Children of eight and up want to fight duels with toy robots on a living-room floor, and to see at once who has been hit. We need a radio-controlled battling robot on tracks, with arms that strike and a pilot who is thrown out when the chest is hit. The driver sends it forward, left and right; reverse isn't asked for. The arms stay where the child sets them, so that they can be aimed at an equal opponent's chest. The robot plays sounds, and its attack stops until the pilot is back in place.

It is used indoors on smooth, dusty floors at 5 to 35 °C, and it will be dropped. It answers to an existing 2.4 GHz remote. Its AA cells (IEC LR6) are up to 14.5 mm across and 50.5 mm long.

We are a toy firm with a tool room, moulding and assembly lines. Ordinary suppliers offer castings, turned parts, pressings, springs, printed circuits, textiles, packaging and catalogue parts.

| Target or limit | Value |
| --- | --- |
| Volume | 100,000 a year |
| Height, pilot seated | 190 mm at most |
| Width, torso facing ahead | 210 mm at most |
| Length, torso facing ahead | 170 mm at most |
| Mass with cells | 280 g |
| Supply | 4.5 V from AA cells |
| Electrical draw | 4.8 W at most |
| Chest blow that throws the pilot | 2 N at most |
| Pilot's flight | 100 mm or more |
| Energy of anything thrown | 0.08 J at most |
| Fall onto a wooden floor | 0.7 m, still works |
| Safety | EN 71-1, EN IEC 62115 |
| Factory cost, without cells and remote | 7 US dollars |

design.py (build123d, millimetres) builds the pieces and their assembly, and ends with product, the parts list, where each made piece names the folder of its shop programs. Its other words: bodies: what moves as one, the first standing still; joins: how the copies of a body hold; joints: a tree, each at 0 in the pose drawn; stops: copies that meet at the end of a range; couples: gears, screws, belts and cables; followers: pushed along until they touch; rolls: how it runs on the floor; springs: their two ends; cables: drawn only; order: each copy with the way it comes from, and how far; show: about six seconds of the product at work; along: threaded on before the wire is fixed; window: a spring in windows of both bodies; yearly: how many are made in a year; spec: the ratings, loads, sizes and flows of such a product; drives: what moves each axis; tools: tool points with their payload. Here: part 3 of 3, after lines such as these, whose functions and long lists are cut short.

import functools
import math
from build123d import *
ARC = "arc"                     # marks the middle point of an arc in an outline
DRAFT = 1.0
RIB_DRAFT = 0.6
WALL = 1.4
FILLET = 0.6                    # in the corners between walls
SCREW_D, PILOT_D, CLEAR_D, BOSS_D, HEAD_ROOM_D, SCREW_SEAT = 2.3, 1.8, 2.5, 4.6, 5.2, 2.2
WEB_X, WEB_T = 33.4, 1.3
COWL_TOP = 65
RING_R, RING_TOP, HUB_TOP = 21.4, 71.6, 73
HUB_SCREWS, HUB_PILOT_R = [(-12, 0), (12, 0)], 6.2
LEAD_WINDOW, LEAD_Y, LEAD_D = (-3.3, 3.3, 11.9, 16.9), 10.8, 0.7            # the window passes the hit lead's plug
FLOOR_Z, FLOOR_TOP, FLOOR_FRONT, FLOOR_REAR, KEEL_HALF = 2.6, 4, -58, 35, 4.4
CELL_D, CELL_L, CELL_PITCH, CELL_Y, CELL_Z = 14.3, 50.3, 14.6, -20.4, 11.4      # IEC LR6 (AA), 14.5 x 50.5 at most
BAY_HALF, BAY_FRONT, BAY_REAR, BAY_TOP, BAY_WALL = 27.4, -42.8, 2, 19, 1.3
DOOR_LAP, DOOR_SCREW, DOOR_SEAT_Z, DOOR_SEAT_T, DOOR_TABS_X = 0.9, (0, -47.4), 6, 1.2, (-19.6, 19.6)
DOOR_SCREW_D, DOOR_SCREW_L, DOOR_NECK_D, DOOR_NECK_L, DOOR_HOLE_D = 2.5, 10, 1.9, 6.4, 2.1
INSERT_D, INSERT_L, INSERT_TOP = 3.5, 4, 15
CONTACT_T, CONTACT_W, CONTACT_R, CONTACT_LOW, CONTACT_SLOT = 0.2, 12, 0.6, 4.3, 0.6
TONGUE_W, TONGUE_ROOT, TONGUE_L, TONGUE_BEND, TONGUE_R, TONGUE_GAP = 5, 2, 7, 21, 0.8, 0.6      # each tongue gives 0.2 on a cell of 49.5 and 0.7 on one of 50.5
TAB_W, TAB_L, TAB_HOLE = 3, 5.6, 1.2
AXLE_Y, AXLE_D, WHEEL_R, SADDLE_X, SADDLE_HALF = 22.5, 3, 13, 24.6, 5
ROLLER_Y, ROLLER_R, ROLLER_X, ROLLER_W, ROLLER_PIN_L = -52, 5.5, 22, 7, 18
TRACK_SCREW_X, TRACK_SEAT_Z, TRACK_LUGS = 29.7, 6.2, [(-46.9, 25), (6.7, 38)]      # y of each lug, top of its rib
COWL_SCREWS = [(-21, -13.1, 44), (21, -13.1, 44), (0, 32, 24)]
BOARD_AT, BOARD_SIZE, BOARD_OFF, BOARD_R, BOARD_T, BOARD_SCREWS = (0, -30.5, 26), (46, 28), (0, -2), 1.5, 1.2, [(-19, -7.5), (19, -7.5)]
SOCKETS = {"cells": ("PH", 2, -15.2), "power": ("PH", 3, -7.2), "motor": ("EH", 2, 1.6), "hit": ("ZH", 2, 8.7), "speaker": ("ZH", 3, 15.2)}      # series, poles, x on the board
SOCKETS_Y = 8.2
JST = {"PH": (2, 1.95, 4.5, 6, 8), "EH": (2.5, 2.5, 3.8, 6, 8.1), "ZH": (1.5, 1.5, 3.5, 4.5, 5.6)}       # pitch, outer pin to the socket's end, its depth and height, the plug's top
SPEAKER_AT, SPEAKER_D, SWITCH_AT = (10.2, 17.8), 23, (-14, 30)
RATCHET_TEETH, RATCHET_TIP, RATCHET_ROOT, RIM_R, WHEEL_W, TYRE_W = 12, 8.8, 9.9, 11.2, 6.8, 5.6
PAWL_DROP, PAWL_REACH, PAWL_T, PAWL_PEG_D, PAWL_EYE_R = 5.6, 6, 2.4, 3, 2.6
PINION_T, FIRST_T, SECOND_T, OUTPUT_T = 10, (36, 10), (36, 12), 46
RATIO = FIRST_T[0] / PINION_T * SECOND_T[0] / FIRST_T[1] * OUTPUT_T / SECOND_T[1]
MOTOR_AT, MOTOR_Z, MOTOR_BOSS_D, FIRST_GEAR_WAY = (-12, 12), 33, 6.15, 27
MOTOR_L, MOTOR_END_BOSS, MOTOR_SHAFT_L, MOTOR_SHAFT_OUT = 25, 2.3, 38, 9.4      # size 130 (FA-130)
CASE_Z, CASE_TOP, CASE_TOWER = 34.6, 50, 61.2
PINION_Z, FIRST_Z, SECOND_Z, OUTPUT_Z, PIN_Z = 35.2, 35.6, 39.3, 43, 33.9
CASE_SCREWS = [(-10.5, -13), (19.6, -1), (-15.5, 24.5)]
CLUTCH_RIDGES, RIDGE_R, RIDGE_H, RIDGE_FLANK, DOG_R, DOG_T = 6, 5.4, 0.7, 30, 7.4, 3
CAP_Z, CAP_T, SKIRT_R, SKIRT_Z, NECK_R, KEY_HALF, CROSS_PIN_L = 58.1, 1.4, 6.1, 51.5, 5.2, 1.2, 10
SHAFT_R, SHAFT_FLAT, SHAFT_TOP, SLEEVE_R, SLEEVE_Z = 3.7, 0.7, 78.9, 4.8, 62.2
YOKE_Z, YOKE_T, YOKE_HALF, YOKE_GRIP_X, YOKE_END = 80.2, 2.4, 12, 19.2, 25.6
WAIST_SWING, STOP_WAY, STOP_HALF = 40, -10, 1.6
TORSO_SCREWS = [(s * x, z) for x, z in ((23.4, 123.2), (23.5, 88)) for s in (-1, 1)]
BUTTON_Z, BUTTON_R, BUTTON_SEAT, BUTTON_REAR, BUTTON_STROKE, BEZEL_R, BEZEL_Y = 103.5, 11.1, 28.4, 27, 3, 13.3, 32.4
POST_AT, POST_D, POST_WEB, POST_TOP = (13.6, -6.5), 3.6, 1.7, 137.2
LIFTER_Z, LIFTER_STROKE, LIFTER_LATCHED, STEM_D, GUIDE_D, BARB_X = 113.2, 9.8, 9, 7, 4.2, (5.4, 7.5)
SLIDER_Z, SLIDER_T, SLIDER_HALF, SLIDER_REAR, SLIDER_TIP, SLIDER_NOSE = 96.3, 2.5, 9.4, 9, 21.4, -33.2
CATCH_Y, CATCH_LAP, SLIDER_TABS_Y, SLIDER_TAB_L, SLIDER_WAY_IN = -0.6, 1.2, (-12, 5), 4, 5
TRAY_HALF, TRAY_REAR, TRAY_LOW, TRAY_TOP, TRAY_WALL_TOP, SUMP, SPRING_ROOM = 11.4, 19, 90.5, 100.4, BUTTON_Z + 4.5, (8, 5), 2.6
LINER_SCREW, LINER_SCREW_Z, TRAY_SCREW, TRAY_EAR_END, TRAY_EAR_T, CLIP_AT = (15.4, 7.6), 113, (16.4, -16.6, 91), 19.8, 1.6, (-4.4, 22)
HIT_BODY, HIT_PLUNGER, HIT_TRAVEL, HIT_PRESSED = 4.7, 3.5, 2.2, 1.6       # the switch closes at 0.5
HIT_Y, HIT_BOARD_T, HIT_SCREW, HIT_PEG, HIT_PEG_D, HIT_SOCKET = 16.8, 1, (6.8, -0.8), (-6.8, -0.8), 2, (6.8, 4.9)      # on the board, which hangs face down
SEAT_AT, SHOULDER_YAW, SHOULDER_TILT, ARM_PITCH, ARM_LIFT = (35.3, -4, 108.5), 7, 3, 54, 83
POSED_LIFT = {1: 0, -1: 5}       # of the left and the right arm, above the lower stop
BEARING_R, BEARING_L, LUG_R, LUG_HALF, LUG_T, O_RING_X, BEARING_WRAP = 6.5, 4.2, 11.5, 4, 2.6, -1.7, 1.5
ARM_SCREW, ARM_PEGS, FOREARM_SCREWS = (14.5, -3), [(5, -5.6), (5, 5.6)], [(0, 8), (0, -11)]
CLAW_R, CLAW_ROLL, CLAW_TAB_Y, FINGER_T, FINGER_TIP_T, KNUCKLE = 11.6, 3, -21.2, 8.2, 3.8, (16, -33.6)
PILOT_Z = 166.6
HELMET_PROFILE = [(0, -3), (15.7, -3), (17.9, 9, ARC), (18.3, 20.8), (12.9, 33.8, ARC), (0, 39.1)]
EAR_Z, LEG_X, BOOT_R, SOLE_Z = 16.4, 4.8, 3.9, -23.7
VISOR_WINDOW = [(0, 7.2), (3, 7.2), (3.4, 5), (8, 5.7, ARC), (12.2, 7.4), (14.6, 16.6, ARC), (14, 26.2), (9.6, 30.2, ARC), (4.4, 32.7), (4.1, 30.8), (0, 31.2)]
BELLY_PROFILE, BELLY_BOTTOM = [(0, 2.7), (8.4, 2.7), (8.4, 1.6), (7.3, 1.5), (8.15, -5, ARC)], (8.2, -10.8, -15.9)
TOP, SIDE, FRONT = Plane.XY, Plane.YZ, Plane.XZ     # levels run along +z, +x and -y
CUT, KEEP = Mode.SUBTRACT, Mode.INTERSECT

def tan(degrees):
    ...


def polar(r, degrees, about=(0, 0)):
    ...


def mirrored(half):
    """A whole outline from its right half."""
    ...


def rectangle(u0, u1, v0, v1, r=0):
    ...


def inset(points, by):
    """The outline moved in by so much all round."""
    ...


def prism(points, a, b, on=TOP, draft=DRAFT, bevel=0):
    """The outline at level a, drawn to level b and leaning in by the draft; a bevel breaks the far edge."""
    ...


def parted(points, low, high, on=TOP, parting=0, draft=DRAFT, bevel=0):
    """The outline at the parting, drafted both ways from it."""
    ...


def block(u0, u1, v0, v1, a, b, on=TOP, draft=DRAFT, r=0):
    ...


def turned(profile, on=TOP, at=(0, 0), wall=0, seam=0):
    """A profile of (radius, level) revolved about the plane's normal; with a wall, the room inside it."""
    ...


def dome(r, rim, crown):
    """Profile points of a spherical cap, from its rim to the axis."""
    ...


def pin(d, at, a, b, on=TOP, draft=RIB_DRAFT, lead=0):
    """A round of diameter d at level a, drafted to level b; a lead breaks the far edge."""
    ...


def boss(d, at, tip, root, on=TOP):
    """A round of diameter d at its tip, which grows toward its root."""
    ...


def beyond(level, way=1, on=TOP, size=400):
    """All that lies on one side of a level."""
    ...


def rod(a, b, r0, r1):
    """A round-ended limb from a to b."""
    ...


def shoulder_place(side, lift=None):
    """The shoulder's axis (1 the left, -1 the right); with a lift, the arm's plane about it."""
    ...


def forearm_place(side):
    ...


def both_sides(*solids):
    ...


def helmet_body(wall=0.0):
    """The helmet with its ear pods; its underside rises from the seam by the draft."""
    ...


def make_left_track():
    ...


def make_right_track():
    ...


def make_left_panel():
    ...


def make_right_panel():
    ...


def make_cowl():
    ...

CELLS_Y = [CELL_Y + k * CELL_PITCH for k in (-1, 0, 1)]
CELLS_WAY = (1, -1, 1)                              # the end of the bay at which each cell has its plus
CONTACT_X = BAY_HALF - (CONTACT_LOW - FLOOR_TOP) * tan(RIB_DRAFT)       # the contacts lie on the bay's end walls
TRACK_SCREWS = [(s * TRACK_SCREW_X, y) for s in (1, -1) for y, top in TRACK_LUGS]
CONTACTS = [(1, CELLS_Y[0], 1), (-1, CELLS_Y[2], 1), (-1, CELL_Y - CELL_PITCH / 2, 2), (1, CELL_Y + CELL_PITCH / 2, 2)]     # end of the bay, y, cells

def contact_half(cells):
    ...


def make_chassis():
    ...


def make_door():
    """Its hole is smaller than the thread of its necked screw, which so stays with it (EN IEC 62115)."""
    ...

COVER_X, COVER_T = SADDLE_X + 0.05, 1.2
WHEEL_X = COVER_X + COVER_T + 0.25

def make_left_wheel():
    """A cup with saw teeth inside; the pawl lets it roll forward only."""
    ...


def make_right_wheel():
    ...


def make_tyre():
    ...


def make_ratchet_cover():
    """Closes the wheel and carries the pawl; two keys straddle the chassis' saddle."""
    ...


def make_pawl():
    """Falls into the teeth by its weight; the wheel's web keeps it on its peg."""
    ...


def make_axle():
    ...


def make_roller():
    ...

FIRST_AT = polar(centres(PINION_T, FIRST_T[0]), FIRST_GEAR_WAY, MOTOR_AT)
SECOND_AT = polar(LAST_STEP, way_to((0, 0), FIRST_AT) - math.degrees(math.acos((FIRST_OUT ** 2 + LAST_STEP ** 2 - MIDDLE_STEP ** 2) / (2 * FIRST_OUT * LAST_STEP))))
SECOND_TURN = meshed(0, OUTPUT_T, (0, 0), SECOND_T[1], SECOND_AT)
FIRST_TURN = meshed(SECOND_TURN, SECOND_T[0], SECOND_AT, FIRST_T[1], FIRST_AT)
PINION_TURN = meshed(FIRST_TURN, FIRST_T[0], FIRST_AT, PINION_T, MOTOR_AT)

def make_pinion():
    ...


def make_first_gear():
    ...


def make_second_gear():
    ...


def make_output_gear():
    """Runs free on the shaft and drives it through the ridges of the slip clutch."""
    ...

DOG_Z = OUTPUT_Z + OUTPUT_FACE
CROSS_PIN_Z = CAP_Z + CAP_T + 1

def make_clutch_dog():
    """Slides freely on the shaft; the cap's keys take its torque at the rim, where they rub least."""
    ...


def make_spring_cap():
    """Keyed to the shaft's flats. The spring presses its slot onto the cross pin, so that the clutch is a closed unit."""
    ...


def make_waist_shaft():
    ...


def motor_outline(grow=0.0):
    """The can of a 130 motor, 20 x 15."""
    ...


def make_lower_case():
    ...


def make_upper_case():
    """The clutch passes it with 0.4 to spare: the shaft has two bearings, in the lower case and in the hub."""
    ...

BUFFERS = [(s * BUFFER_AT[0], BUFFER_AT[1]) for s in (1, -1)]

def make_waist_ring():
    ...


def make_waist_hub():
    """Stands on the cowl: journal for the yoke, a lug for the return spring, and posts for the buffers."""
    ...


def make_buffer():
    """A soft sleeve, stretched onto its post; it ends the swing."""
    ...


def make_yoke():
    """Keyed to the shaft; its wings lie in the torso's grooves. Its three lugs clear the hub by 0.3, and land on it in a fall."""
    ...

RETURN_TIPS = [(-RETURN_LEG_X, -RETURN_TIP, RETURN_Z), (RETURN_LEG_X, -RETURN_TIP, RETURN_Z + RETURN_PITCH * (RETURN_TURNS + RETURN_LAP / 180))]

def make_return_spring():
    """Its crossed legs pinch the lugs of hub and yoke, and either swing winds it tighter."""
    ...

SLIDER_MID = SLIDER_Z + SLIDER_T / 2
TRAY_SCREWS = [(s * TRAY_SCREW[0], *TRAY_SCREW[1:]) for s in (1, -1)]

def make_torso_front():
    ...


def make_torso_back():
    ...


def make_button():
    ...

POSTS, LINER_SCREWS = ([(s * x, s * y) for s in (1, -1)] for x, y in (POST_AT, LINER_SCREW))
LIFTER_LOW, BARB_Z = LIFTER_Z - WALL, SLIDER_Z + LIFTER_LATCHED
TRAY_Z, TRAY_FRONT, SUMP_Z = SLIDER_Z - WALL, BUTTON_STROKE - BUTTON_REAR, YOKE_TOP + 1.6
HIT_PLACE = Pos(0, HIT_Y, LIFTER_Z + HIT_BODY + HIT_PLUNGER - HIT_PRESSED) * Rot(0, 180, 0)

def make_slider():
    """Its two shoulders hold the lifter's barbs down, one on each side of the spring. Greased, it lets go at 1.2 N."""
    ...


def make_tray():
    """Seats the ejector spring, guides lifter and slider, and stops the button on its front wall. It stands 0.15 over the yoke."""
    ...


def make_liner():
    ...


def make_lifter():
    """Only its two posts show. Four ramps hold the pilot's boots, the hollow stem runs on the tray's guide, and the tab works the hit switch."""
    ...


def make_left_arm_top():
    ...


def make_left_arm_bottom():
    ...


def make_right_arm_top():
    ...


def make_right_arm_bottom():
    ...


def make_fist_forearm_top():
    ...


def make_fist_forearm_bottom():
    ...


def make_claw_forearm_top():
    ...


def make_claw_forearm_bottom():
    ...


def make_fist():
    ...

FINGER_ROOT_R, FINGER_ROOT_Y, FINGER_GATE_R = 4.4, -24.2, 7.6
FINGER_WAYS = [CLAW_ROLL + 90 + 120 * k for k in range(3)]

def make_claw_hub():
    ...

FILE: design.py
def make_claw_finger():
    """Drawn outward along +x; its joints are moulded detail."""
    root = [(FINGER_ROOT_R, FINGER_ROOT_Y), (11.8, FINGER_ROOT_Y), (19.8, -31.8), (13.2, -36.6), (FINGER_ROOT_R, -29.6)]
    links = [([(18.6, -30.8), (20, -32.4), (25, -45.6), (20, -48), (12.8, -36.4)], 0), ([(24.4, -45), (26.6, -51), (23, -52.6), (19.8, -47)], 0.45), ([(26.1, -50.4), (27.3, -54), (26.6, -55), (24.8, -55), (22.9, -51.8)], 0.9)]
    pockets = [[(10, -27.6), (12, -26.2), (16.2, -30.4), (14.4, -31.8), (13.2, -34.6), (8.4, -30.8)], [(15.2, -36.6), (17.8, -35.6), (19.4, -34.4), (23.4, -45), (20.6, -46.4)]]
    half, tip = FINGER_T / 2, FINGER_TIP_T / 2
    taper = lambda less: prism([(-20, less - half), (KNUCKLE[1] - 3, less - half), (-56, less - tip - 0.8), (-56, tip + 0.8 - less), (KNUCKLE[1] - 3, half - less), (-20, half - less)], 0, 40, SIDE, 0)
    with BuildPart() as finger:
        add(parted(root, -half, half, bevel=0.3))
        add([parted(link, -half - 1, half + 1) & taper(less + 0.05) for link, less in links])
        add(parted([(14.6, -38), (16.6, -47.4, ARC), (24, -52.6), (22, -46)], -3, 3, draft=3) & taper(1.5))
        add(parted([polar(1.9, 0, KNUCKLE), (*polar(1.9, 90, KNUCKLE), ARC), polar(1.9, 180, KNUCKLE), (*polar(1.9, 270, KNUCKLE), ARC)], -half - 0.4, half + 0.4, bevel=0.25))
        add([prism(pocket, s * 1.2, s * (half + 1), draft=-2) for pocket in pockets for s in (1, -1)], mode=CUT)
        add([prism([(22.2, -48.4), (24.3, -47.4), (25.3, -50.3), (23.6, -51)], s * 1.4, s * half, draft=-2) for s in (1, -1)], mode=CUT)
        add([block(-4.6, 4.6, -0.25, 0.25, s * (half + 0.1), s * (half - 0.4), draft=10).moved(Pos(*KNUCKLE) * Rot(0, 0, 36)) - pin(3.7, KNUCKLE, -9, 9, draft=0) for s in (1, -1)], mode=CUT)      # the knuckle's seam
        add([pin(2.6, (7, -26.8), s * (half + 1), s * 1.2, draft=2) for s in (1, -1)], mode=CUT)
    return finger.part


# ---------------------------------------------------------------- pilot
def helmet_dome(wall=0.0):
    return turned(HELMET_PROFILE, wall=wall, seam=50)


def neck_hole():
    return pin(15.3, (0, 0), -1, 2.2, draft=0)


def crest_band(start, end, r, half, deep):
    centre, middle = (0, HELMET_PROFILE[3][1]), (start + end) / 2
    band = [polar(17.6, start, centre), polar(r, start, centre), (*polar(r, middle, centre), ARC), polar(r, end, centre), polar(17.6, end, centre), (*polar(16.4, middle, centre), ARC)]
    return prism(band, 0, half * deep, FRONT, 3)


def helmet_half(half):
    with BuildPart() as helmet:
        add(helmet_body())
        add(helmet_dome(-1.2) & prism(rectangle(-4.3, 4.3, 31.2, 45), 0, half * 22, FRONT))
        add([crest_band(12, 168, 20, half, 3), crest_band(42, 58, 20.6, half, 4), crest_band(122, 138, 20.6, half, 4)])
        if half > 0:
            add(helmet_dome(-1) & prism([(-4.3, 1), (4.3, 1), (3.1, 7.3), (-3.1, 7.3)], 0, 22, FRONT, RIB_DRAFT))
        add([helmet_body(1.3), neck_hole()], mode=CUT)
        add(beyond(0, half, FRONT), mode=KEEP)
        for at in ((-22.3, EAR_Z), (22.3, EAR_Z)):      # pegs in the ear pods
            add(boss(3.8, at, 0, half * 9, FRONT) & helmet_body(0.6))
            if half > 0:
                add(pin(1.9, at, -1, 2.6, FRONT, 0), mode=CUT)
            else:
                add(pin(1.8, at, 0, 2.2, FRONT, 0, lead=0.3))
    return helmet.part


def visor_window(by=0.0):
    return prism(inset(mirrored(VISOR_WINDOW), by), 4, 22, FRONT, RIB_DRAFT)


def make_helmet_front():
    with BuildPart() as helmet:
        add(helmet_half(1))
        add(visor_window() - helmet_dome(2), mode=CUT)
    return helmet.part


def make_helmet_back():
    return helmet_half(-1)


VISOR_INSIDE, VISOR_REAR = 2.3, 8.4


def make_visor():
    with BuildPart() as visor:
        add(helmet_dome(0.1) & visor_window(0.1))
        add(helmet_dome(1.33) & prism(rectangle(-7, 7, 3.4, 33.4, 2), 3, 22, FRONT, RIB_DRAFT))       # flange
        add([helmet_dome(VISOR_INSIDE), beyond(VISOR_REAR, -1, FRONT)], mode=CUT)
    return visor.part


def belly_hollow():
    return turned([(0, 4), (6, 4), *dome(5.8, -10.6, -14.2)], seam=30)

def make_pilot_body():
    with BuildPart() as pilot:
        add(turned([*BELLY_PROFILE, *dome(*BELLY_BOTTOM)], seam=62))
        arm = rod((7.2, 0, -2.2), (10.3, 0, -9.6), 2, 2.25)
        hand = rod((11, 0, -11), (11.4, 0, -12.8), 1.9, 2)
        leg = turned([(0, -12), (2.5, -12), (2.1, -18), (2.5, -18.2), (2.45, -19.6), (2.1, -20), (2.1, -21), (0, -21)], at=(LEG_X, 0), seam=40)
        boot = turned([*reversed(dome(3.7, -22.2, -19.9)), (BOOT_R, -22.4), (3.8, -23.5), (0, SOLE_Z)], at=(LEG_X, 0), seam=40)
        thumb = rod((10.2, 0, -11.4), (9.5, 0, -13), 0.8, 0.7)
        add(both_sides(arm, hand, thumb, leg, boot))
        add(belly_hollow(), mode=CUT)
    return pilot.part


# ---------------------------------------------------------------- contacts, boards and springs
CONTACT_H = BAY_TOP - FILLET - CONTACT_LOW
TONGUE_FLAT = TONGUE_L + math.radians(TONGUE_BEND) * (TONGUE_R + CONTACT_T / 2)


def tongues_at(cells):
    return [(k - (cells - 1) / 2) * CELL_PITCH for k in range(cells)]


def contact(cells):
    """A plate with a sprung tongue for each cell; a single one has a solder tab. Drawn flat, with the cells above it."""
    centre, half = (TONGUE_ROOT, CONTACT_T + TONGUE_R), TONGUE_W / 2
    inner, outer = ([polar(r, a - 90, centre) for a in (0, TONGUE_BEND / 2, TONGUE_BEND)] for r in (TONGUE_R, TONGUE_R + CONTACT_T))
    tongue = [outer[0], (*outer[1], ARC), outer[2], polar(TONGUE_L, TONGUE_BEND, outer[2]), polar(TONGUE_L, TONGUE_BEND, inner[2]), inner[2], (*inner[1], ARC), inner[0]]
    with BuildPart() as plate:
        with BuildSketch():
            RectangleRounded(2 * contact_half(cells), CONTACT_H, CONTACT_R, align=(Align.CENTER, Align.MIN))
            with Locations([(x, TONGUE_ROOT) for x in tongues_at(cells)]):
                Rectangle(TONGUE_W + 2 * TONGUE_GAP, TONGUE_FLAT + TONGUE_GAP, align=(Align.CENTER, Align.MIN), mode=CUT)
            if cells == 1:
                with Locations((0, CONTACT_H + TAB_L - TAB_W / 2)):
                    Circle(TAB_W / 2)
                    Rectangle(TAB_W, TAB_L - TAB_W / 2, align=(Align.CENTER, Align.MAX))
                    Circle(TAB_HOLE / 2, mode=CUT)
        extrude(amount=CONTACT_T)
        add([prism(tongue, x - half, x + half, SIDE, 0) for x in tongues_at(cells)])
    return plate.part


def make_cell_terminal():
    return contact(1)


def make_cell_bridge():
    return contact(2)


def contact_place(end, y):
    return Plane((end * CONTACT_X, y, CONTACT_LOW), x_dir=(0, -end, 0), z_dir=(-end, 0, 0)).location * Rot(RIB_DRAFT, 0, 0)


def make_main_board():
    with BuildPart() as board:
        with BuildSketch():
            with Locations(BOARD_OFF):
                RectangleRounded(*BOARD_SIZE, BOARD_R)
            with Locations(*BOARD_SCREWS):
                Circle(CLEAR_D / 2, mode=CUT)
        extrude(amount=BOARD_T)
    return board.part


HIT_BOARD_SIZE, HIT_BOARD_OFF, HIT_BOARD_R = (21, 12), (0.6, 2.1), 1      # the switch stands at the board's origin


def make_hit_board():
    with BuildPart() as board:
        with BuildSketch():
            with Locations(HIT_BOARD_OFF):
                RectangleRounded(*HIT_BOARD_SIZE, HIT_BOARD_R)
            with Locations(HIT_SCREW):
                Circle(CLEAR_D / 2, mode=CUT)
            with Locations(HIT_PEG):
                Circle(HIT_PEG_D / 2, mode=CUT)
        extrude(amount=HIT_BOARD_T)
    return board.part


SPRINGS = {     # wire, outside diameter, active coils, free length, fitted length
    "clutch": (1.0, 11.6, 3, 13.5, CAP_Z - DOG_Z - DOG_T),      # 17 N on the ridges' crests
    "ejector": (0.55, 9, 12, 49, LIFTER_LOW - SUMP_Z),          # 3.9 N latched, 2.8 N up
    "button": (0.3, 4.6, 12, 14, TRAY_REAR - SLIDER_REAR),      # 0.45 N as the latch lets go
}


def make_spring(name):
    wire, outer, coils, free, fitted = SPRINGS[name]
    with BuildPart() as spring:
        with BuildSketch():
            Circle(outer / 2)
            Circle(outer / 2 - wire, mode=CUT)
        extrude(amount=fitted)
    return spring.part


# ---------------------------------------------------------------- bought parts
MOTOR_TAGS_X, MOTOR_TAG_Z = (-4, 4), -23
SWITCH_TRAVEL, SWITCH_H, SWITCH_PINS_X = 2, 3.6, (-2, 0, 2)
SPEAKER_H, SPEAKER_PADS = 4.5, [(-2, -8.6), (2, -8.6)]


def screw_with(shank):
    with BuildPart() as screw:
        add(turned([*shank, (2.2, 0), (2.2, 1.1), (1.45, 1.91), (0, 1.91)]))
        add([block(-1.1, 1.1, -0.25, 0.25, 2, 0.9, draft=8).moved(Rot(0, 0, a)) for a in (0, 90)], mode=CUT)
    return screw.part


def make_screw(length):
    return screw_with([(0, -length), (0.25, -length), (SCREW_D / 2, 1.84 - length), (SCREW_D / 2, 0)])


def make_door_screw():
    r, neck = DOOR_SCREW_D / 2, DOOR_NECK_D / 2
    return screw_with([(0, -DOOR_SCREW_L), (r - 0.3, -DOOR_SCREW_L), (r, 0.3 - DOOR_SCREW_L), (r, -DOOR_NECK_L), (neck, -DOOR_NECK_L), (neck, 0)])


def make_insert():
    return pin(INSERT_D, (0, 0), 0, -INSERT_L, draft=0) - pin(DOOR_SCREW_D, (0, 0), 0, -INSERT_L, draft=0)


def make_dowel(length):
    with BuildPart() as dowel:
        Cylinder(1, length, align=(Align.CENTER, Align.CENTER, Align.MIN))
        chamfer(dowel.edges().filter_by(GeomType.CIRCLE), 0.2)
    return dowel.part


def make_cell():
    r, can = CELL_D / 2, CELL_L - 1.2
    return turned([(0, 0), (r - 0.4, 0), (r, 0.5), (r, can - 0.5), (r - 0.4, can), (2.55, can), (2.55, CELL_L), (0, CELL_L)])


def make_o_ring():
    with BuildPart() as ring:
        Torus(5.75, 0.75)
    return ring.part


def make_motor_can():
    with BuildPart() as can:
        add([prism(motor_outline(), 0, -MOTOR_L, draft=0), pin(MOTOR_BOSS_D, (0, 0), 0, 1.6, draft=0), pin(10, (0, 0), -MOTOR_L, -MOTOR_L - MOTOR_END_BOSS, draft=0)])
        add([block(x - 1, x + 1, 7, 9, MOTOR_TAG_Z - 0.3, MOTOR_TAG_Z, draft=0) for x in MOTOR_TAGS_X])
        add([pin(2.06, (0, 0), 2, -MOTOR_SHAFT_L, draft=0), pin(4.1, (0, 0), -1.45, 1.45 - MOTOR_L, draft=0)], mode=CUT)
    return can.part


def make_motor_shaft():
    return pin(2, (0, 0), MOTOR_SHAFT_OUT - MOTOR_SHAFT_L, MOTOR_SHAFT_OUT, draft=0, lead=0.2) + pin(4, (0, 0), -1.5, 1.5 - MOTOR_L, draft=0)


def make_speaker():
    r = SPEAKER_D / 2
    with BuildPart() as speaker:
        add(turned([(0, 1), (r - 1.4, 0.5), (r - 1.4, 0), (r, 0), (r, 2.2), (6, 2.2), (6, SPEAKER_H), (0, SPEAKER_H)]))
        add([block(x - 1, x + 1, y - 1, y + 1, 2.2, 2.6, draft=0) for x, y in SPEAKER_PADS])
    return speaker.part


def make_switch_body():
    with BuildPart() as body:
        add([block(-4.3, 4.3, -1.9, 1.9, 0, SWITCH_H, draft=0), *(block(x - 0.3, x + 0.3, -0.2, 0.2, SWITCH_H, SWITCH_H + 2.5, draft=0) for x in SWITCH_PINS_X)])
        add(block(-SWITCH_TRAVEL / 2 - 0.8, SWITCH_TRAVEL / 2 + 0.8, -0.85, 0.85, 0, 2, draft=0), mode=CUT)
    return body.part


def make_switch_knob():
    return block(SWITCH_TRAVEL / 2 - 0.8, SWITCH_TRAVEL / 2 + 0.8, -0.8, 0.8, -2.4, 1.95, draft=0)


def make_hit_body():
    with BuildPart() as body:
        add(block(-2.9, 2.9, -2.9, 2.9, 0, HIT_BODY, draft=0))
        add(pin(2.3, (0, 0), HIT_BODY, HIT_BODY - 2 - HIT_TRAVEL, draft=0), mode=CUT)
    return body.part


def make_hit_plunger():
    return pin(2.2, (0, 0), HIT_BODY - 2, HIT_BODY + HIT_PLUNGER, draft=0, lead=0.3)


def pole_x(lead):
    """From the middle of a lead's socket to its outer pins."""
    series, poles, x = SOCKETS[lead]
    return JST[series][0] * (poles - 1) / 2


def jst_sizes(lead):
    """Half the length and half the depth of a lead's socket, its height, and the plug's top."""
    pitch, end, deep, high, top = JST[SOCKETS[lead][0]]
    return pole_x(lead) + end, deep / 2, high, top


def make_socket(lead):
    """The slot keys the plug."""
    u, v, high, top = jst_sizes(lead)
    with BuildPart() as socket:
        add(block(-u, u, -v, v, 0, high, draft=0))
        add([block(0.55 - u, u - 0.55, 0.55 - v, v - 0.55, 1.2, high, draft=0), block(-0.5, 0.5, -v, 0.55 - v, 2.2, high, draft=0)], mode=CUT)
    return socket.part


def make_plug(lead):
    u, v, high, top = jst_sizes(lead)
    with BuildPart() as plug:
        add([block(0.53 - u, u - 0.53, 0.55 - v, v - 0.55, 1.2, top, draft=0), block(0.05 - u, u - 0.05, 0.05 - v, v - 0.05, top - 0.8, top, draft=0), block(-0.45, 0.45, 0.05 - v, 0.55 - v, 2.4, top, draft=0)])
    return plug.part


# ---------------------------------------------------------------- assembly
SIDES = (1, -1)
UP, DOWN, LEFT, RIGHT, REAR, AHEAD = (0, 0, 1), (0, 0, -1), (1, 0, 0), (-1, 0, 0), (0, 1, 0), (0, -1, 0)
ARM = {side: shoulder_place(side, POSED_LIFT[side]) for side in SIDES}
FOREARM = {side: ARM[side] * forearm_place(side) for side in SIDES}
BOARD_TOP = BOARD_AT[2] + BOARD_T
HIT_SOCKET_PLACE = HIT_PLACE * Pos(*HIT_SOCKET)
UPSIDE_DOWN = Rot(180, 0, 0)


def on_axle(side, x, width=0):
    """The place of a piece that starts so far out along the axle; one with a width is the same on both sides."""
    return Pos(side * x - (width if side < 0 else 0), AXLE_Y, WHEEL_R)


def socket_place(name):
    return Pos(BOARD_AT[0] + SOCKETS[name][2], BOARD_AT[1] + SOCKETS_Y, BOARD_TOP)


if __name__ == "__main__":
    short_screw, long_screw, gear_pin, roller_pin = make_screw(6), make_screw(8), make_dowel(16), make_dowel(ROLLER_PIN_L)
    cell, o_ring, hit_socket, hit_plug = make_cell(), make_o_ring(), make_socket("hit"), make_plug("hit")
    tyre, cover, pawl, roller, finger = make_tyre(), make_ratchet_cover(), make_pawl(), make_roller(), make_claw_finger()
    terminal, bridge, buffer = make_cell_terminal(), make_cell_bridge(), make_buffer()
    assembly = Compound(children=[
        Pos() * make_chassis(),  # Chassis-1
        Pos() * make_door(),  # Cell door-1
        Pos(*DOOR_SCREW, INSERT_TOP) * make_insert(),  # Door insert-1
        Pos() * make_cowl(),  # Hip cowl-1
        Pos() * make_left_track(),  # Left track-1
        Pos() * make_right_track(),  # Right track-1
        Pos() * make_left_panel(),  # Left panel-1
        Pos() * make_right_panel(),  # Right panel-1
        *[contact_place(end, y) * terminal for end, y, cells in CONTACTS if cells == 1],  # Cell terminal
        *[contact_place(end, y) * bridge for end, y, cells in CONTACTS if cells == 2],  # Cell bridge
        *[Pos(-way * CELL_L / 2, y, CELL_Z) * Rot(0, 0, 90 - 90 * way) * Rot(0, 90, 0) * cell for y, way in zip(CELLS_Y, CELLS_WAY)],  # Cell
        Pos(*BOARD_AT) * make_main_board(),  # Main board-1
        socket_place("cells") * make_socket("cells"),  # Socket-1
        socket_place("cells") * make_plug("cells"),  # Plug-1
        socket_place("power") * make_socket("power"),  # PH3 socket-1
        socket_place("power") * make_plug("power"),  # PH3 plug-1
        socket_place("motor") * make_socket("motor"),  # EH2 socket-1
        socket_place("motor") * make_plug("motor"),  # EH2 plug-1
        socket_place("hit") * hit_socket,  # ZH2 socket-1
        socket_place("hit") * hit_plug,  # ZH2 plug-1
        socket_place("speaker") * make_socket("speaker"),  # ZH3 socket-1
        socket_place("speaker") * make_plug("speaker"),  # ZH3 plug-1
        Pos(*SPEAKER_AT, FLOOR_TOP) * make_speaker(),  # Speaker-1
        Pos(*SWITCH_AT, FLOOR_TOP) * make_switch_body(),  # Power switch-1
        Pos(*SWITCH_AT, FLOOR_TOP) * make_switch_knob(),  # Power knob-1
        Pos(0, AXLE_Y, WHEEL_R) * make_axle(),  # Axle-1
        *[on_axle(s, COVER_X) * Rot(0, 0, 90 - 90 * s) * cover for s in SIDES],  # Ratchet cover
        *[on_axle(s, WHEEL_X + 0.2, PAWL_T) * Pos(0, 0, -PAWL_DROP) * pawl for s in SIDES],  # Pawl
        on_axle(1, WHEEL_X) * make_left_wheel(),  # Left wheel-1
        on_axle(-1, WHEEL_X) * make_right_wheel(),  # Right wheel-1
        *[on_axle(s, WHEEL_X + 0.9, TYRE_W) * tyre for s in SIDES],  # Tyre
        *[Pos(s * ROLLER_X, ROLLER_Y, ROLLER_R) * roller for s in SIDES],  # Roller
        *[Pos(s * (WEB_X - 0.1), ROLLER_Y, ROLLER_R) * Rot(0, -s * 90, 0) * roller_pin for s in SIDES],  # Roller pin
        Pos() * make_lower_case(),  # Lower gear case-1
        Pos() * make_upper_case(),  # Upper gear case-1
        Pos(*MOTOR_AT, MOTOR_Z) * make_motor_can(),  # Motor-1
        Pos(*MOTOR_AT, MOTOR_Z) * make_motor_shaft(),  # Motor rotor-1
        Pos(*MOTOR_AT, PINION_Z) * Rot(0, 0, PINION_TURN) * make_pinion(),  # Pinion-1
        Pos(*FIRST_AT, FIRST_Z) * Rot(0, 0, FIRST_TURN) * make_first_gear(),  # First gear-1
        Pos(*SECOND_AT, SECOND_Z) * Rot(0, 0, SECOND_TURN) * make_second_gear(),  # Second gear-1
        *[Pos(*at, PIN_Z) * gear_pin for at in (FIRST_AT, SECOND_AT)],  # Gear pin
        Pos(0, 0, OUTPUT_Z) * make_output_gear(),  # Output gear-1
        Pos(0, 0, DOG_Z) * make_clutch_dog(),  # Clutch dog-1
        Pos(0, 0, DOG_Z + DOG_T) * make_spring("clutch"),  # Clutch spring-1
        Pos() * make_spring_cap(),  # Spring cap-1
        Pos(-CROSS_PIN_L / 2, 0, CROSS_PIN_Z) * Rot(0, 90, 0) * make_dowel(CROSS_PIN_L),  # Cross pin-1
        Pos() * make_waist_shaft(),  # Waist shaft-1
        Pos() * make_waist_ring(),  # Waist ring-1
        Pos() * make_waist_hub(),  # Waist hub-1
        Pos() * make_yoke(),  # Yoke-1
        Pos() * make_return_spring(),  # Return spring-1
        *[Pos(*at, HUB_TOP) * buffer for at in BUFFERS],  # Buffer
        Pos() * make_torso_front(),  # Torso front-1
        Pos() * make_torso_back(),  # Torso back-1
        Pos() * make_liner(),  # Cockpit liner-1
        Pos() * make_lifter(),  # Lifter-1
        Pos() * make_tray(),  # Ejector tray-1
        Pos(0, 0, SUMP_Z) * make_spring("ejector"),  # Ejector spring-1
        Pos(0, 0, BUTTON_Z) * make_button(),  # Chest button-1
        Pos(0, 0, SLIDER_Z) * make_slider(),  # Latch slider-1
        Pos(0, SLIDER_REAR, SLIDER_MID) * Rot(-90, 0, 0) * make_spring("button"),  # Button spring-1
        HIT_PLACE * Pos(0, 0, -HIT_BOARD_T) * make_hit_board(),  # Hit board-1
        HIT_PLACE * make_hit_body(),  # Hit switch-1
        HIT_PLACE * Pos(0, 0, -HIT_PRESSED) * make_hit_plunger(),  # Hit plunger-1
        HIT_SOCKET_PLACE * hit_socket,  # ZH2 socket-2
        HIT_SOCKET_PLACE * hit_plug,  # ZH2 plug-2
        ARM[1] * make_left_arm_top(),  # Left arm top-1
        ARM[1] * make_left_arm_bottom(),  # Left arm bottom-1
        ARM[-1] * make_right_arm_top(),  # Right arm top-1
        ARM[-1] * make_right_arm_bottom(),  # Right arm bottom-1
        *[ARM[s] * Pos(s * O_RING_X, 0, 0) * Rot(0, 90, 0) * o_ring for s in SIDES],  # Friction ring
        FOREARM[1] * make_fist_forearm_top(),  # Left forearm top-1
        FOREARM[1] * make_fist_forearm_bottom(),  # Left forearm bottom-1
        FOREARM[1] * make_fist(),  # Fist-1
        FOREARM[-1] * make_claw_forearm_top(),  # Right forearm top-1
        FOREARM[-1] * make_claw_forearm_bottom(),  # Right forearm bottom-1
        FOREARM[-1] * make_claw_hub(),  # Claw hub-1
        *[FOREARM[-1] * Rot(0, way, 0) * finger for way in FINGER_WAYS],  # Claw finger
        Pos(0, 0, PILOT_Z) * make_helmet_front(),  # Helmet front-1
        Pos(0, 0, PILOT_Z) * make_helmet_back(),  # Helmet back-1
        Pos(0, 0, PILOT_Z) * make_visor(),  # Visor-1
        Pos(0, 0, PILOT_Z) * make_pilot_body(),  # Pilot body-1
        *[Pos(*at, TRACK_SEAT_Z - WALL) * UPSIDE_DOWN * long_screw for at in TRACK_SCREWS],  # Track screw
        *[Pos(BOARD_AT[0] + x, BOARD_AT[1] + y, BOARD_TOP) * short_screw for x, y in BOARD_SCREWS],  # Board screw
        HIT_PLACE * Pos(*HIT_SCREW) * short_screw,  # Board screw-3
        Pos(*DOOR_SCREW, DOOR_SEAT_Z - DOOR_SEAT_T) * UPSIDE_DOWN * make_door_screw(),  # Door screw-1
        *[Pos(x, y, z - WALL) * UPSIDE_DOWN * long_screw for x, y, z in COWL_SCREWS],  # Cowl screw
        *[Pos(*at, CASE_Z + WALL) * long_screw for at in CASE_SCREWS],  # Case screw
        *[Pos(*at, COWL_TOP + WALL) * long_screw for at in HUB_SCREWS],  # Hub screw
        Pos(0, 0, SHAFT_TOP + 1.6) * long_screw,  # Yoke screw-1
        *[Pos(*at, LINER_SCREW_Z - 1.6) * UPSIDE_DOWN * long_screw for at in LINER_SCREWS],  # Liner screw
        *[Pos(x, y + TRAY_EAR_T, z) * Rot(-90, 0, 0) * long_screw for x, y, z in TRAY_SCREWS],  # Tray screw
        *[Pos(x, SCREW_SEAT, z) * Rot(-90, 0, 0) * long_screw for x, z in TORSO_SCREWS],  # Torso screw
        *[ARM[s] * Pos(s * ARM_SCREW[0], ARM_SCREW[1], -SCREW_SEAT) * UPSIDE_DOWN * long_screw for s in SIDES],  # Shoulder screw
        *[FOREARM[s] * Pos(*at, -SCREW_SEAT) * UPSIDE_DOWN * long_screw for s in SIDES for at in FOREARM_SCREWS],  # Forearm screw
    ])


# ---------------------------------------------------------------- product
def copies(name, *numbers):
    return [f"{name}-{k}" for k in numbers]


def each(*names):
    return [f"{name}-1" for name in names]


def made(material, finish, *names, **more):
    return {name: {"folder": name.lower().replace(" ", "_"), "material": material, "finish": finish, **more} for name in names}


def bought(what, *names, **more):
    return {name: {"bought": what, **more} for name in names}


def connector(what, name, grams):
    return bought(what, name, finish="white plastic", material="PA6", grams=grams)


def hinge(name, on, at, axis, **more):
    return {"name": name, "type": "hinge", "on": on, "moves": name, "at": at, "axis": axis, **more}


def slide(name, on, at, axis, travel, **more):
    return {"name": name, "type": "slide", "on": on, "moves": name, "at": at, "axis": axis, "range": travel, **more}


def put(names, way=None, travel=30, **more):
    step = {"put": [names] if isinstance(names, str) else names, **more}
    return step | {"from": list(way), "travel": travel} if way else step


def shoulder_range(side):
    return [-POSED_LIFT[side], ARM_LIFT - POSED_LIFT[side]]


def arm_way(side, x, y, z):
    return (Location((0, 0, 0), FOREARM[side].orientation) * Pos(x, y, z)).position


def arm_steps(side, name, hand):
    """Each upper arm is closed first, then the forearm round it and round the hand."""
    k, below = 1 + (side < 0), arm_way(side, 0, 0, -1)
    upper = [put(f"{name} arm top-1"), put(f"{name} arm bottom-1", below), put(f"Shoulder screw-{k}", below), put(f"Friction ring-{k}", in_place="opened")]     # the ring is stretched over the flange
    return [{"group": f"{name} upper arm", "steps": upper},
            {"group": f"{name} arm", "steps": [put(f"{name} forearm top-1"), put(f"@{name} upper arm", below, 45), put(hand, below, 50), put(f"{name} forearm bottom-1", below),
                                               put(copies("Forearm screw", 2 * k - 1, 2 * k), below)]}]


def wheel_steps(way, name, k):
    return [{"group": f"{name} wheel", "steps": [put(f"{name} wheel-1"), put(f"Tyre-{k}", way, 10)]},
            put(f"Ratchet cover-{k}", way, 15), put(f"Pawl-{k}", way, 12), put(f"@{name} wheel", way, 15)]


def track_steps(way, name):
    return [{"group": f"{name} track", "steps": [put(f"{name} track-1"), put(f"{name} panel-1", way, 15)]}, put(f"@{name} track", way, 40)]


def plug_pole(lead, pole):
    """Where a wire leaves a lead's plug."""
    return Pos(pole * pole_x(lead), 0, jst_sizes(lead)[3])


def wire(d, colour, socket, pole, way_points, end, end_way, on="base"):
    """From a pole of a plug, up and along the points to a terminal; points above the hub ride on the terminal's body."""
    points = [(socket_place(socket) * plug_pole(socket, pole)).position, *map(Vector, way_points), Vector(end)]
    ways = [UP, *(((b - a).normalized() + (c - b).normalized()).normalized() for a, b, c in zip(points, points[1:], points[2:])), end_way]
    return {"d": d, "finish": f"{colour} plastic", "through": [[on if p.Z > YOKE_Z else "base", p, way] for p, way in zip(points, ways)]}


def hit_wire(pole):
    """Plug to plug: over the gearbox, up through cowl and hub, and in a free loop from the hub's slot to the tray's clip."""
    side, (x, y) = pole * LEAD_D / 2, CLIP_AT
    in_base = [(9 + pole, -20, 45), (13 + side, -9, 54), (12 + side, 6, 54.4), (5, 14 + side, 55), (side, 14, 60), (side, 13.4, COWL_TOP), (side, LEAD_Y, RING_TOP - 1), (side, LEAD_Y, HUB_TOP + 1)]
    in_torso = [(3 + side, 15, 81), (6 + side, 20, 86), (1 + side, 23, 89), (x + side, y, TRAY_Z - 1.5), (x + side, y, SLIDER_Z + 3)]
    return wire(LEAD_D, "green", "hit", pole, in_base + in_torso, (HIT_SOCKET_PLACE * plug_pole("hit", -pole)).position, UP, "waist")


def under_gearbox(socket, pole, x):
    """Over the board's rear edge and down, to run rearward along the cell bay's roof."""
    start = SOCKETS[socket][2] + pole * pole_x(socket)
    return [((start + x) / 2, -19.3, 38.6), (x, -16.1, 35), (x, -15.8, 28), (x, -10, 22.6)]


TAB_Z = CONTACT_LOW + CONTACT_H + TAB_L - TAB_W / 2
TAB_X = CONTACT_X - (TAB_Z - CONTACT_LOW) * tan(RIB_DRAFT) - CONTACT_T - 0.5
BOARD_SOCKETS, BOARD_PLUGS = each("Socket", "PH3 socket", "EH2 socket", "ZH2 socket", "ZH3 socket"), each("Plug", "PH3 plug", "EH2 plug", "ZH2 plug", "ZH3 plug")
PILOT_THROW = 170       # 30 mJ of the spring into 16 g of pilot and lifter, less friction
PILOT_DROP = PILOT_Z - POST_TOP + (abs(POST_AT[1]) - 0.9) * tan(DRAFT)

product = {
    "name": "RC battling robot with ejecting pilot",
    "yearly": 100000,
    "pieces": {
        **made("ABS", "black plastic", "Chassis", "Cell door", "Left track", "Right track", "Waist ring", "Chest button", "Claw hub", "Claw finger", "Visor", "Left wheel", "Right wheel", "Ratchet cover"),
        **made("ABS", "white plastic", "Hip cowl", "Left panel", "Right panel", "Torso front", "Torso back", "Cockpit liner", "Ejector tray", "Left arm top", "Left arm bottom", "Right arm top",
               "Right arm bottom", "Left forearm top", "Left forearm bottom", "Right forearm top", "Right forearm bottom", "Fist", "Helmet front", "Helmet back", "Pilot body"),
        **made("acetal (POM)", "white plastic", "Pinion", "First gear", "Second gear", "Output gear", "Spring cap", "Waist shaft", "Yoke", "Lifter", "Latch slider", "Pawl", "Roller"),
        **made("PA6", "white plastic", "Lower gear case", "Upper gear case", "Clutch dog", "Waist hub"),
        **made("TPE", "black rubber", "Tyre", "Buffer"),
        **made("mild steel S235", "nickel", "Axle"),
        **made("stainless spring steel 301", "nickel", "Cell terminal", "Cell bridge", flexible=True),
        **made("spring steel", "steel", "Clutch spring", "Return spring", "Ejector spring", "Button spring"),
        **made("FR4", "green plastic", "Main board", "Hit board"),
        **bought("TAPPING 2.3x6", "Board screw"),
        **bought(f"captive screw M2.5 x {DOOR_SCREW_L}, necked shank, cross head", "Door screw", finish="zinc steel", material="steel", grams=0.45,
                 threads=[{"male": True, "d": DOOR_SCREW_D, "pitch": 0.45, "from": (0, 0, -DOOR_NECK_L), "to": (0, 0, -DOOR_SCREW_L)}]),
        **bought(f"INSERT M2.5x{INSERT_L}", "Door insert"),
        **bought("TAPPING 2.3x8", "Track screw", "Cowl screw", "Case screw", "Hub screw", "Yoke screw", "Liner screw", "Tray screw", "Torso screw", "Shoulder screw", "Forearm screw"),
        **bought("ISO2338 2x16", "Gear pin"),
        **bought(f"ISO2338 2x{ROLLER_PIN_L}", "Roller pin"),
        **bought(f"ISO2338 2x{CROSS_PIN_L}", "Cross pin"),
        **bought("CELL AA", "Cell"),
        **bought("ORING 10x1.5", "Friction ring"),
        **bought("brushed DC motor, size 130, knurled shaft, 4.5 V 2.2 W", "Motor", finish="zinc steel", material="steel", grams=16),
        **bought("brushed DC motor, size 130, knurled shaft, 4.5 V 2.2 W", "Motor rotor", finish="steel", material="steel", grams=0.75),
        **bought("speaker 23 mm, 8 ohm 0.5 W", "Speaker", finish="zinc steel", material="steel", grams=3),
        **bought("slide switch, 6 V 2 A", "Power switch", finish="nickel", material="steel", grams=0.4),
        **bought("slide switch, 6 V 2 A", "Power knob", finish="black plastic", material="PA6", grams=0.05),
        **bought("detector switch 5.8 x 5.8, 0.3 N, 30 V 0.1 A", "Hit switch", finish="black plastic", material="PA6", grams=0.3),
        **bought("detector switch 5.8 x 5.8, 0.3 N, 30 V 0.1 A", "Hit plunger", finish="white plastic", material="PA6", grams=0.05),
        **connector("JST PH socket B2B-PH-K, 2 A", "Socket", 0.15), **connector("JST PH plug PHR-2, 2 A", "Plug", 0.15),
        **connector("JST PH socket B3B-PH-K, 2 A", "PH3 socket", 0.2), **connector("JST PH plug PHR-3, 2 A", "PH3 plug", 0.17),
        **connector("JST EH socket B2B-EH-A, 3 A", "EH2 socket", 0.17), **connector("JST EH plug EHR-2, 3 A", "EH2 plug", 0.17),
        **connector("JST ZH socket B2B-ZR, 1 A", "ZH2 socket", 0.07), **connector("JST ZH plug ZHR-2, 1 A", "ZH2 plug", 0.06),
        **connector("JST ZH socket B3B-ZR, 1 A", "ZH3 socket", 0.1), **connector("JST ZH plug ZHR-3, 1 A", "ZH3 plug", 0.07),
    },
    "bodies": {
        "base": each("Chassis"),
        "waist": [*each("Output gear", "Clutch dog", "Clutch spring", "Spring cap", "Cross pin", "Waist shaft", "Yoke", "Yoke screw", "Torso front", "Torso back", "Cockpit liner", "Ejector tray", "Hit board", "Hit switch"),
                  "Board screw-3", "ZH2 socket-2", "ZH2 plug-2", *copies("Liner screw", 1, 2), *copies("Tray screw", 1, 2), *copies("Torso screw", 1, 2, 3, 4)],
        "second gear": each("Second gear"),
        "first gear": each("First gear"),
        "rotor": each("Motor rotor", "Pinion"),
        "left shoulder": [*each("Left arm top", "Left arm bottom", "Left forearm top", "Left forearm bottom", "Fist", "Shoulder screw", "Friction ring"), *copies("Forearm screw", 1, 2)],
        "right shoulder": [*each("Right arm top", "Right arm bottom", "Right forearm top", "Right forearm bottom", "Claw hub"), *copies("Claw finger", 1, 2, 3), "Shoulder screw-2", "Friction ring-2", *copies("Forearm screw", 3, 4)],
        "button": each("Chest button", "Latch slider", "Button spring"),
        "hit switch": each("Hit plunger"),
        "lifter": each("Lifter", "Ejector spring"),
        "pilot": each("Helmet front", "Helmet back", "Visor", "Pilot body"),
        "left wheel": ["Left wheel-1", "Tyre-1"],
        "right wheel": ["Right wheel-1", "Tyre-2"],
        "left pawl": ["Pawl-1"],
        "right pawl": ["Pawl-2"],
        "left roller": ["Roller-1"],
        "right roller": ["Roller-2"],
        "power": each("Power knob"),
    },
    # Glue is solvent on the ABS pieces, and hot melt on the speaker and the power switch.
    "joins": [
        *([copy, "Chassis-1", "press"] for copy in (*copies("Cell terminal", 1, 2), *copies("Cell bridge", 1, 2))),
        ["Speaker-1", "Chassis-1", "glue"], ["Power switch-1", "Chassis-1", "glue"],
        ["Left panel-1", "Left track-1", "glue"], ["Right panel-1", "Right track-1", "glue"],
        ["Tyre-1", "Left wheel-1", "press"], ["Tyre-2", "Right wheel-1", "press"],
        *([copy, "Chassis-1", "press"] for copy in ("Door insert-1", "Axle-1", *copies("Roller pin", 1, 2))),
        *([copy, "Waist hub-1", "press"] for copy in copies("Buffer", 1, 2)),
        ["Motor-1", "Lower gear case-1", "press"], ["Cross pin-1", "Waist shaft-1", "press"],
        ["Pinion-1", "Motor rotor-1", "press"], ["Latch slider-1", "Chest button-1", "press"],
        *([socket, "Main board-1", "solder"] for socket in BOARD_SOCKETS), *([plug, socket, "press"] for plug, socket in zip(BOARD_PLUGS, BOARD_SOCKETS)),
        ["Hit switch-1", "Hit board-1", "solder"], ["ZH2 socket-2", "Hit board-1", "solder"], ["ZH2 plug-2", "ZH2 socket-2", "press"],
        *([copy, "Claw hub-1", "glue"] for copy in copies("Claw finger", 1, 2, 3)),
        ["Helmet front-1", "Helmet back-1", "glue"], ["Visor-1", "Helmet front-1", "glue"], ["Pilot body-1", "Helmet front-1", "glue"],
    ],

    "joints": [
        hinge("waist", "base", (0, 0, COWL_TOP), UP, range=[-WAIST_SWING, WAIST_SWING]),
        hinge("second gear", "base", (*SECOND_AT, SECOND_Z), UP),
        hinge("first gear", "base", (*FIRST_AT, FIRST_Z), UP),
        hinge("rotor", "base", (*MOTOR_AT, MOTOR_Z), UP),
        hinge("left shoulder", "waist", ARM[1].position, -ARM[1].x_axis.direction, range=shoulder_range(1), holds_by=["Friction ring-1", "Torso front-1"]),
        hinge("right shoulder", "waist", ARM[-1].position, -ARM[-1].x_axis.direction, range=shoulder_range(-1), holds_by=["Friction ring-2", "Torso front-1"]),
        slide("button", "waist", (0, -BUTTON_SEAT, BUTTON_Z), REAR, [0, BUTTON_STROKE]),
        slide("hit switch", "waist", HIT_PLACE.position, UP, [-HIT_PRESSED, HIT_TRAVEL - HIT_PRESSED]),
        slide("lifter", "waist", (0, 0, LIFTER_Z), UP, [-LIFTER_STROKE, 0], after={"button": BUTTON_STROKE}),      # going down, its barbs push the slider aside by itself
        slide("pilot", "lifter", (0, 0, PILOT_Z), UP, [-PILOT_DROP, PILOT_THROW - PILOT_DROP], loose=True),      # out of its pocket it flies free, with no guide
        *(hinge(f"{name} wheel", "base", on_axle(s, WHEEL_X).position, LEFT) for name, s in (("left", 1), ("right", -1))),
        *(hinge(f"{name} pawl", "base", (s * WHEEL_X, AXLE_Y, WHEEL_R - PAWL_DROP), LEFT, range=[0, 20]) for name, s in (("left", 1), ("right", -1))),
        *(hinge(f"{name} roller", "base", (s * ROLLER_X, ROLLER_Y, ROLLER_R), LEFT) for name, s in (("left", 1), ("right", -1))),
        slide("power", "base", (*SWITCH_AT, FLOOR_TOP), RIGHT, [0, SWITCH_TRAVEL], holds_by=["Power knob-1", "Power switch-1"]),
    ],
    "stops": [
        *({"joint": "waist", "at": s * WAIST_SWING, "between": ["Yoke-1", f"Buffer-{k}"]} for k, s in enumerate(SIDES, 1)),
        *({"joint": f"{name.lower()} shoulder", "at": lift, "between": [f"{name} arm bottom-1", f"Torso {half}-1"]} for name, s in (("Left", 1), ("Right", -1)) for lift, half in zip(shoulder_range(s), ("back", "front"))),
        {"joint": "button", "at": 0, "between": ["Latch slider-1", "Ejector tray-1"]},
        {"joint": "button", "at": BUTTON_STROKE, "between": ["Chest button-1", "Ejector tray-1"]},
        {"joint": "lifter", "at": 0, "between": ["Lifter-1", "Cockpit liner-1"]},
        {"joint": "lifter", "at": -LIFTER_STROKE, "between": ["Lifter-1", "Ejector tray-1"]},
        {"joint": "pilot", "at": -PILOT_DROP, "between": ["Helmet front-1", "Lifter-1"]},
    ],
    "couples": [
        {"follows": "second gear", "drive": "waist", "ratio": -OUTPUT_T / SECOND_T[1], "between": ["Second gear-1", "Output gear-1"]},
        {"follows": "first gear", "drive": "second gear", "ratio": -SECOND_T[0] / FIRST_T[1], "between": ["First gear-1", "Second gear-1"]},
        {"follows": "rotor", "drive": "first gear", "ratio": -FIRST_T[0] / PINION_T, "between": ["Pinion-1", "First gear-1"]},
    ],
    "followers": [
        {"joint": "left pawl", "between": ["Pawl-1", "Left wheel-1"], "toward": -1},
        {"joint": "right pawl", "between": ["Pawl-2", "Right wheel-1"], "toward": -1},
        {"joint": "hit switch", "between": ["Hit plunger-1", "Lifter-1"], "toward": -1},
    ],
    "rolls": {"along": AHEAD, "wheels": [["left wheel", "Tyre-1"], ["right wheel", "Tyre-2"], ["left roller", "Roller-1"], ["right roller", "Roller-2"]]},
    "springs": [
        {"copy": "Return spring-1", "from": ["base", RETURN_TIPS[0]], "to": ["waist", RETURN_TIPS[1]], "window": True},
        {"copy": "Ejector spring-1", "from": ["lifter", (0, 0, LIFTER_LOW)], "to": ["waist", (0, 0, SUMP_Z)]},
        {"copy": "Button spring-1", "from": ["button", (0, SLIDER_REAR, SLIDER_MID)], "to": ["waist", (0, TRAY_REAR, SLIDER_MID)]},
    ],
    # The motor gives 1.2 mN m at 8,000 rpm; the gears pass three quarters of it. The peak is its stall, at 1 A through driver and shunt.
    # Gears, clutch, journals, latch and lifter are greased with silicone. The clutch slips at 0.09 N m (friction 0.15); run dry (0.3) at 0.15, a third of what the teeth bear.
    "drives": [{"joint": "waist", "by": ["Motor-1", "Motor rotor-1"], "rated": round(0.0012 * RATIO * 0.75, 3), "peak": 0.105, "speed": round(8000 * 6 / RATIO, -1)}],
    # Fist and claw strike; they carry nothing.
    "tools": [{"on": copy, "at": (FOREARM[s] * Pos(0, y, 0)).position, "payload_kg": 0} for copy, s, y in (("Fist-1", 1, -47), ("Claw hub-1", -1, -33))],
    # 4.5 V, 1.5 A at most: three cells, the cell leads, Q6 and Q7 against reversed cells, fuse F1 (holds 0.75 A, opens at 1.5 A) and the power switch, which cuts the motor and all else.
    #   Motor: bridge Q2 to Q5 (4 A), each gate on its own pin of U2, through the motor leads. Speaker: Q1 through the speaker leads, 0.2 A.
    #   A stroke is a timed pulse, braked before the buffer and before any reversal. U2 reads shunt R1, and cuts a motor that draws over 0.6 A for 0.3 s.
    # 3.3 V, 30 mA: regulator U1, held up by D2 and C7, for controller U2 and receiver U3.
    #   Hit switch: an input of U2, through the hit lead. The risen lifter holds it shut, and the motor stays off until the pilot is latched again. A lost signal also stops it.
    "cables": [
        wire(1, "red", "cells", -1, [(-13.4, -24.4, 39), (-4, -28.6, 34.6), (20, -32.6, 31.6), (TAB_X, CELLS_Y[0], 26)], (TAB_X, CELLS_Y[0], TAB_Z), DOWN),
        wire(1, "black", "cells", 1, [(-18.4, -21.6, 39.4), (-26.6, -20, 35), (-28.6, -13, 26)], (-TAB_X, CELLS_Y[2], TAB_Z), REAR),
        *(wire(1, "red", "power", pole, [*under_gearbox("power", pole, -4.6 + 0.6 * pole), (0.6, 3, 22.4 + 0.6 * pole), (1, 15, 19 + 0.6 * pole), (-4, 25.4, 18 + 0.6 * pole), (SWITCH_AT[0] + 2 + pole, 29.4, 15)],
               (SWITCH_AT[0] + 1 + pole, SWITCH_AT[1], FLOOR_TOP + SWITCH_H + 2.5), DOWN) for pole in SIDES),
        *(wire(1, colour, "motor", pole, [*under_gearbox("motor", pole, 1 + 0.6 * pole), (3 + 0.6 * pole, 5, 23), (1.6 + 0.6 * pole, 17, 23), (x + 4, 21.4, 21.4 - 0.6 * pole), (x, 20.25, 16)],
               (x, 20.25, MOTOR_Z + MOTOR_TAG_Z), DOWN) for pole, colour, x in zip((-1, 1), ("blue", "yellow"), (MOTOR_AT[0] + x for x in MOTOR_TAGS_X))),
        *(wire(0.8, "white", "speaker", pole, [*under_gearbox("speaker", pole, 13.6 + 0.6 * pole), (11 + pole, 3, 22.4), (SPEAKER_AT[0] + x, SPEAKER_AT[1] + y, 15)],
               (SPEAKER_AT[0] + x, SPEAKER_AT[1] + y, FLOOR_TOP + 2.6), DOWN) for pole, (x, y) in zip((-1, 1), SPEAKER_PADS)),
        *map(hit_wire, SIDES),
    ],
    "order": [
        put("Chassis-1"), put("Door insert-1", UP, 10),
        put([*copies("Cell terminal", 1, 2), *copies("Cell bridge", 1, 2)], DOWN, 25),
        put("Speaker-1", UP, 25), put(each("Power switch", "Power knob"), UP, 25),
        put(copies("Roller", 1, 2), DOWN, 12), put("Roller pin-1", LEFT, 20), put("Roller pin-2", RIGHT, 20),
        put("Axle-1", LEFT, 75),
        {"group": "main board", "steps": [put("Main board-1"), put(BOARD_SOCKETS, UP, 8)]},
        put("@main board", UP, 25), put(copies("Board screw", 1, 2), UP, 25),
        {"group": "clutch", "steps": [put("Waist shaft-1"), *(put(copy, UP, 40) for copy in each("Output gear", "Clutch dog", "Clutch spring", "Spring cap")), put("Cross pin-1", LEFT, 14)]},
        {"group": "gearbox", "steps": [
            put("Lower gear case-1"), put(each("Motor", "Motor rotor"), DOWN, 16), put("Pinion-1", UP, 10), put(copies("Gear pin", 1, 2), UP, 12),
            *(put(copy, UP, 50) for copy in ("First gear-1", "Second gear-1", "@clutch", "Upper gear case-1")), put("Case screw-3", UP, 20)]},
        put("@gearbox", UP, 45), put(copies("Case screw", 1, 2), UP, 30), put(BOARD_PLUGS, UP, 15),
        put("Hip cowl-1", UP, 75), put(copies("Cowl screw", 1, 2, 3), DOWN, 50),
        # With the base on its side, each wheel goes on just before the track that shuts it in.
        *wheel_steps(LEFT, "Left", 1), *track_steps(LEFT, "Left"), put(copies("Track screw", 1, 2), DOWN, 15),
        *wheel_steps(RIGHT, "Right", 2), *track_steps(RIGHT, "Right"), put(copies("Track screw", 3, 4), DOWN, 15),
        put("Waist ring-1", UP, 20), put("Waist hub-1", UP, 20), put(copies("Hub screw", 1, 2), UP, 25), put(copies("Buffer", 1, 2), UP, 10),
        put("Return spring-1", UP, 12), put("Yoke-1", UP, 25), put("Yoke screw-1", UP, 15),
        {"group": "claw", "steps": [put("Claw hub-1"), *(put(f"Claw finger-{k}", arm_way(-1, 0, -1, 0), 15) for k in (1, 2, 3))]},
        *arm_steps(1, "Left", "Fist-1"), *arm_steps(-1, "Right", "@claw"),
        {"group": "hit board", "steps": [put("Hit board-1"), put(each("Hit switch", "Hit plunger"), DOWN, 10), put("ZH2 socket-2", DOWN, 8)]},
        {"group": "liner", "steps": [put("Cockpit liner-1"), put("@hit board", DOWN, 15), put("Board screw-3", DOWN, 15)]},
        {"group": "latch", "steps": [put("Latch slider-1"), put("Button spring-1", REAR, 16)]},
        {"group": "ejector", "steps": [put("Ejector tray-1"), put("@latch", path=[(0, SLIDER_WAY_IN, 0), (0, 0, 20)]), put("Ejector spring-1", UP, 25), put("Lifter-1", UP, 30), put("@liner", UP, 30),
                                       put(copies("Liner screw", 1, 2), DOWN, 30), put("Chest button-1", AHEAD, 10)]},
        {"group": "chest", "steps": [put("Torso front-1"), put("@ejector", REAR, 45), put(copies("Tray screw", 1, 2), REAR, 45),
                                     *(put(f"@{name} arm", shoulder_place(s).y_axis.direction, 20) for name, s in (("Left", 1), ("Right", -1)))]},
        put("@chest", AHEAD, 60), put("ZH2 plug-2", DOWN, 9),
        put("Torso back-1", REAR, 45), put(copies("Torso screw", 1, 2, 3, 4), REAR, 40),
        {"group": "pilot", "steps": [put("Helmet front-1"), put("Visor-1", REAR, 25), put("Pilot body-1", REAR, 15), put("Helmet back-1", REAR, 20)]},
        put("@pilot", UP, 30),
        *(put(copy, DOWN, 22) for copy in copies("Cell", 1, 2, 3)),
        put("Cell door-1", turn={"at": (0, BAY_REAR + DOOR_LAP, FLOOR_TOP), "axis": LEFT, "angle": 8}, path=[(0, -3.6, -0.5), (0, 0, -10)]), put("Door screw-1", DOWN, 15),
    ],
    "show": [
        {"move": {"pilot": -PILOT_DROP, "button": CATCH_LAP + 0.2}, "seconds": 0.6},
        {"move": {"lifter": -LIFTER_LATCHED}, "seconds": 0.4},
        {"move": {"button": 0, "left shoulder": 55, "right shoulder": 45}, "seconds": 0.6},
        *({"move": {"waist": way * WAIST_SWING, "roll": 25 * k}, "seconds": 0.6} for k, way in enumerate((1, -1, 1, -1, 0), 1)),
        {"move": {"button": BUTTON_STROKE}, "seconds": 0.3},
        {"move": {"lifter": 0}, "seconds": 0.15},
        {"move": {"pilot": 35, "button": 0}, "seconds": 0.45},
        {"move": {"pilot": 0, "left shoulder": 0, "right shoulder": 0}, "seconds": 0.6},
    ],
    "spec": {"grams": 280, "volts": 4.5, "watts": 4.8},
}
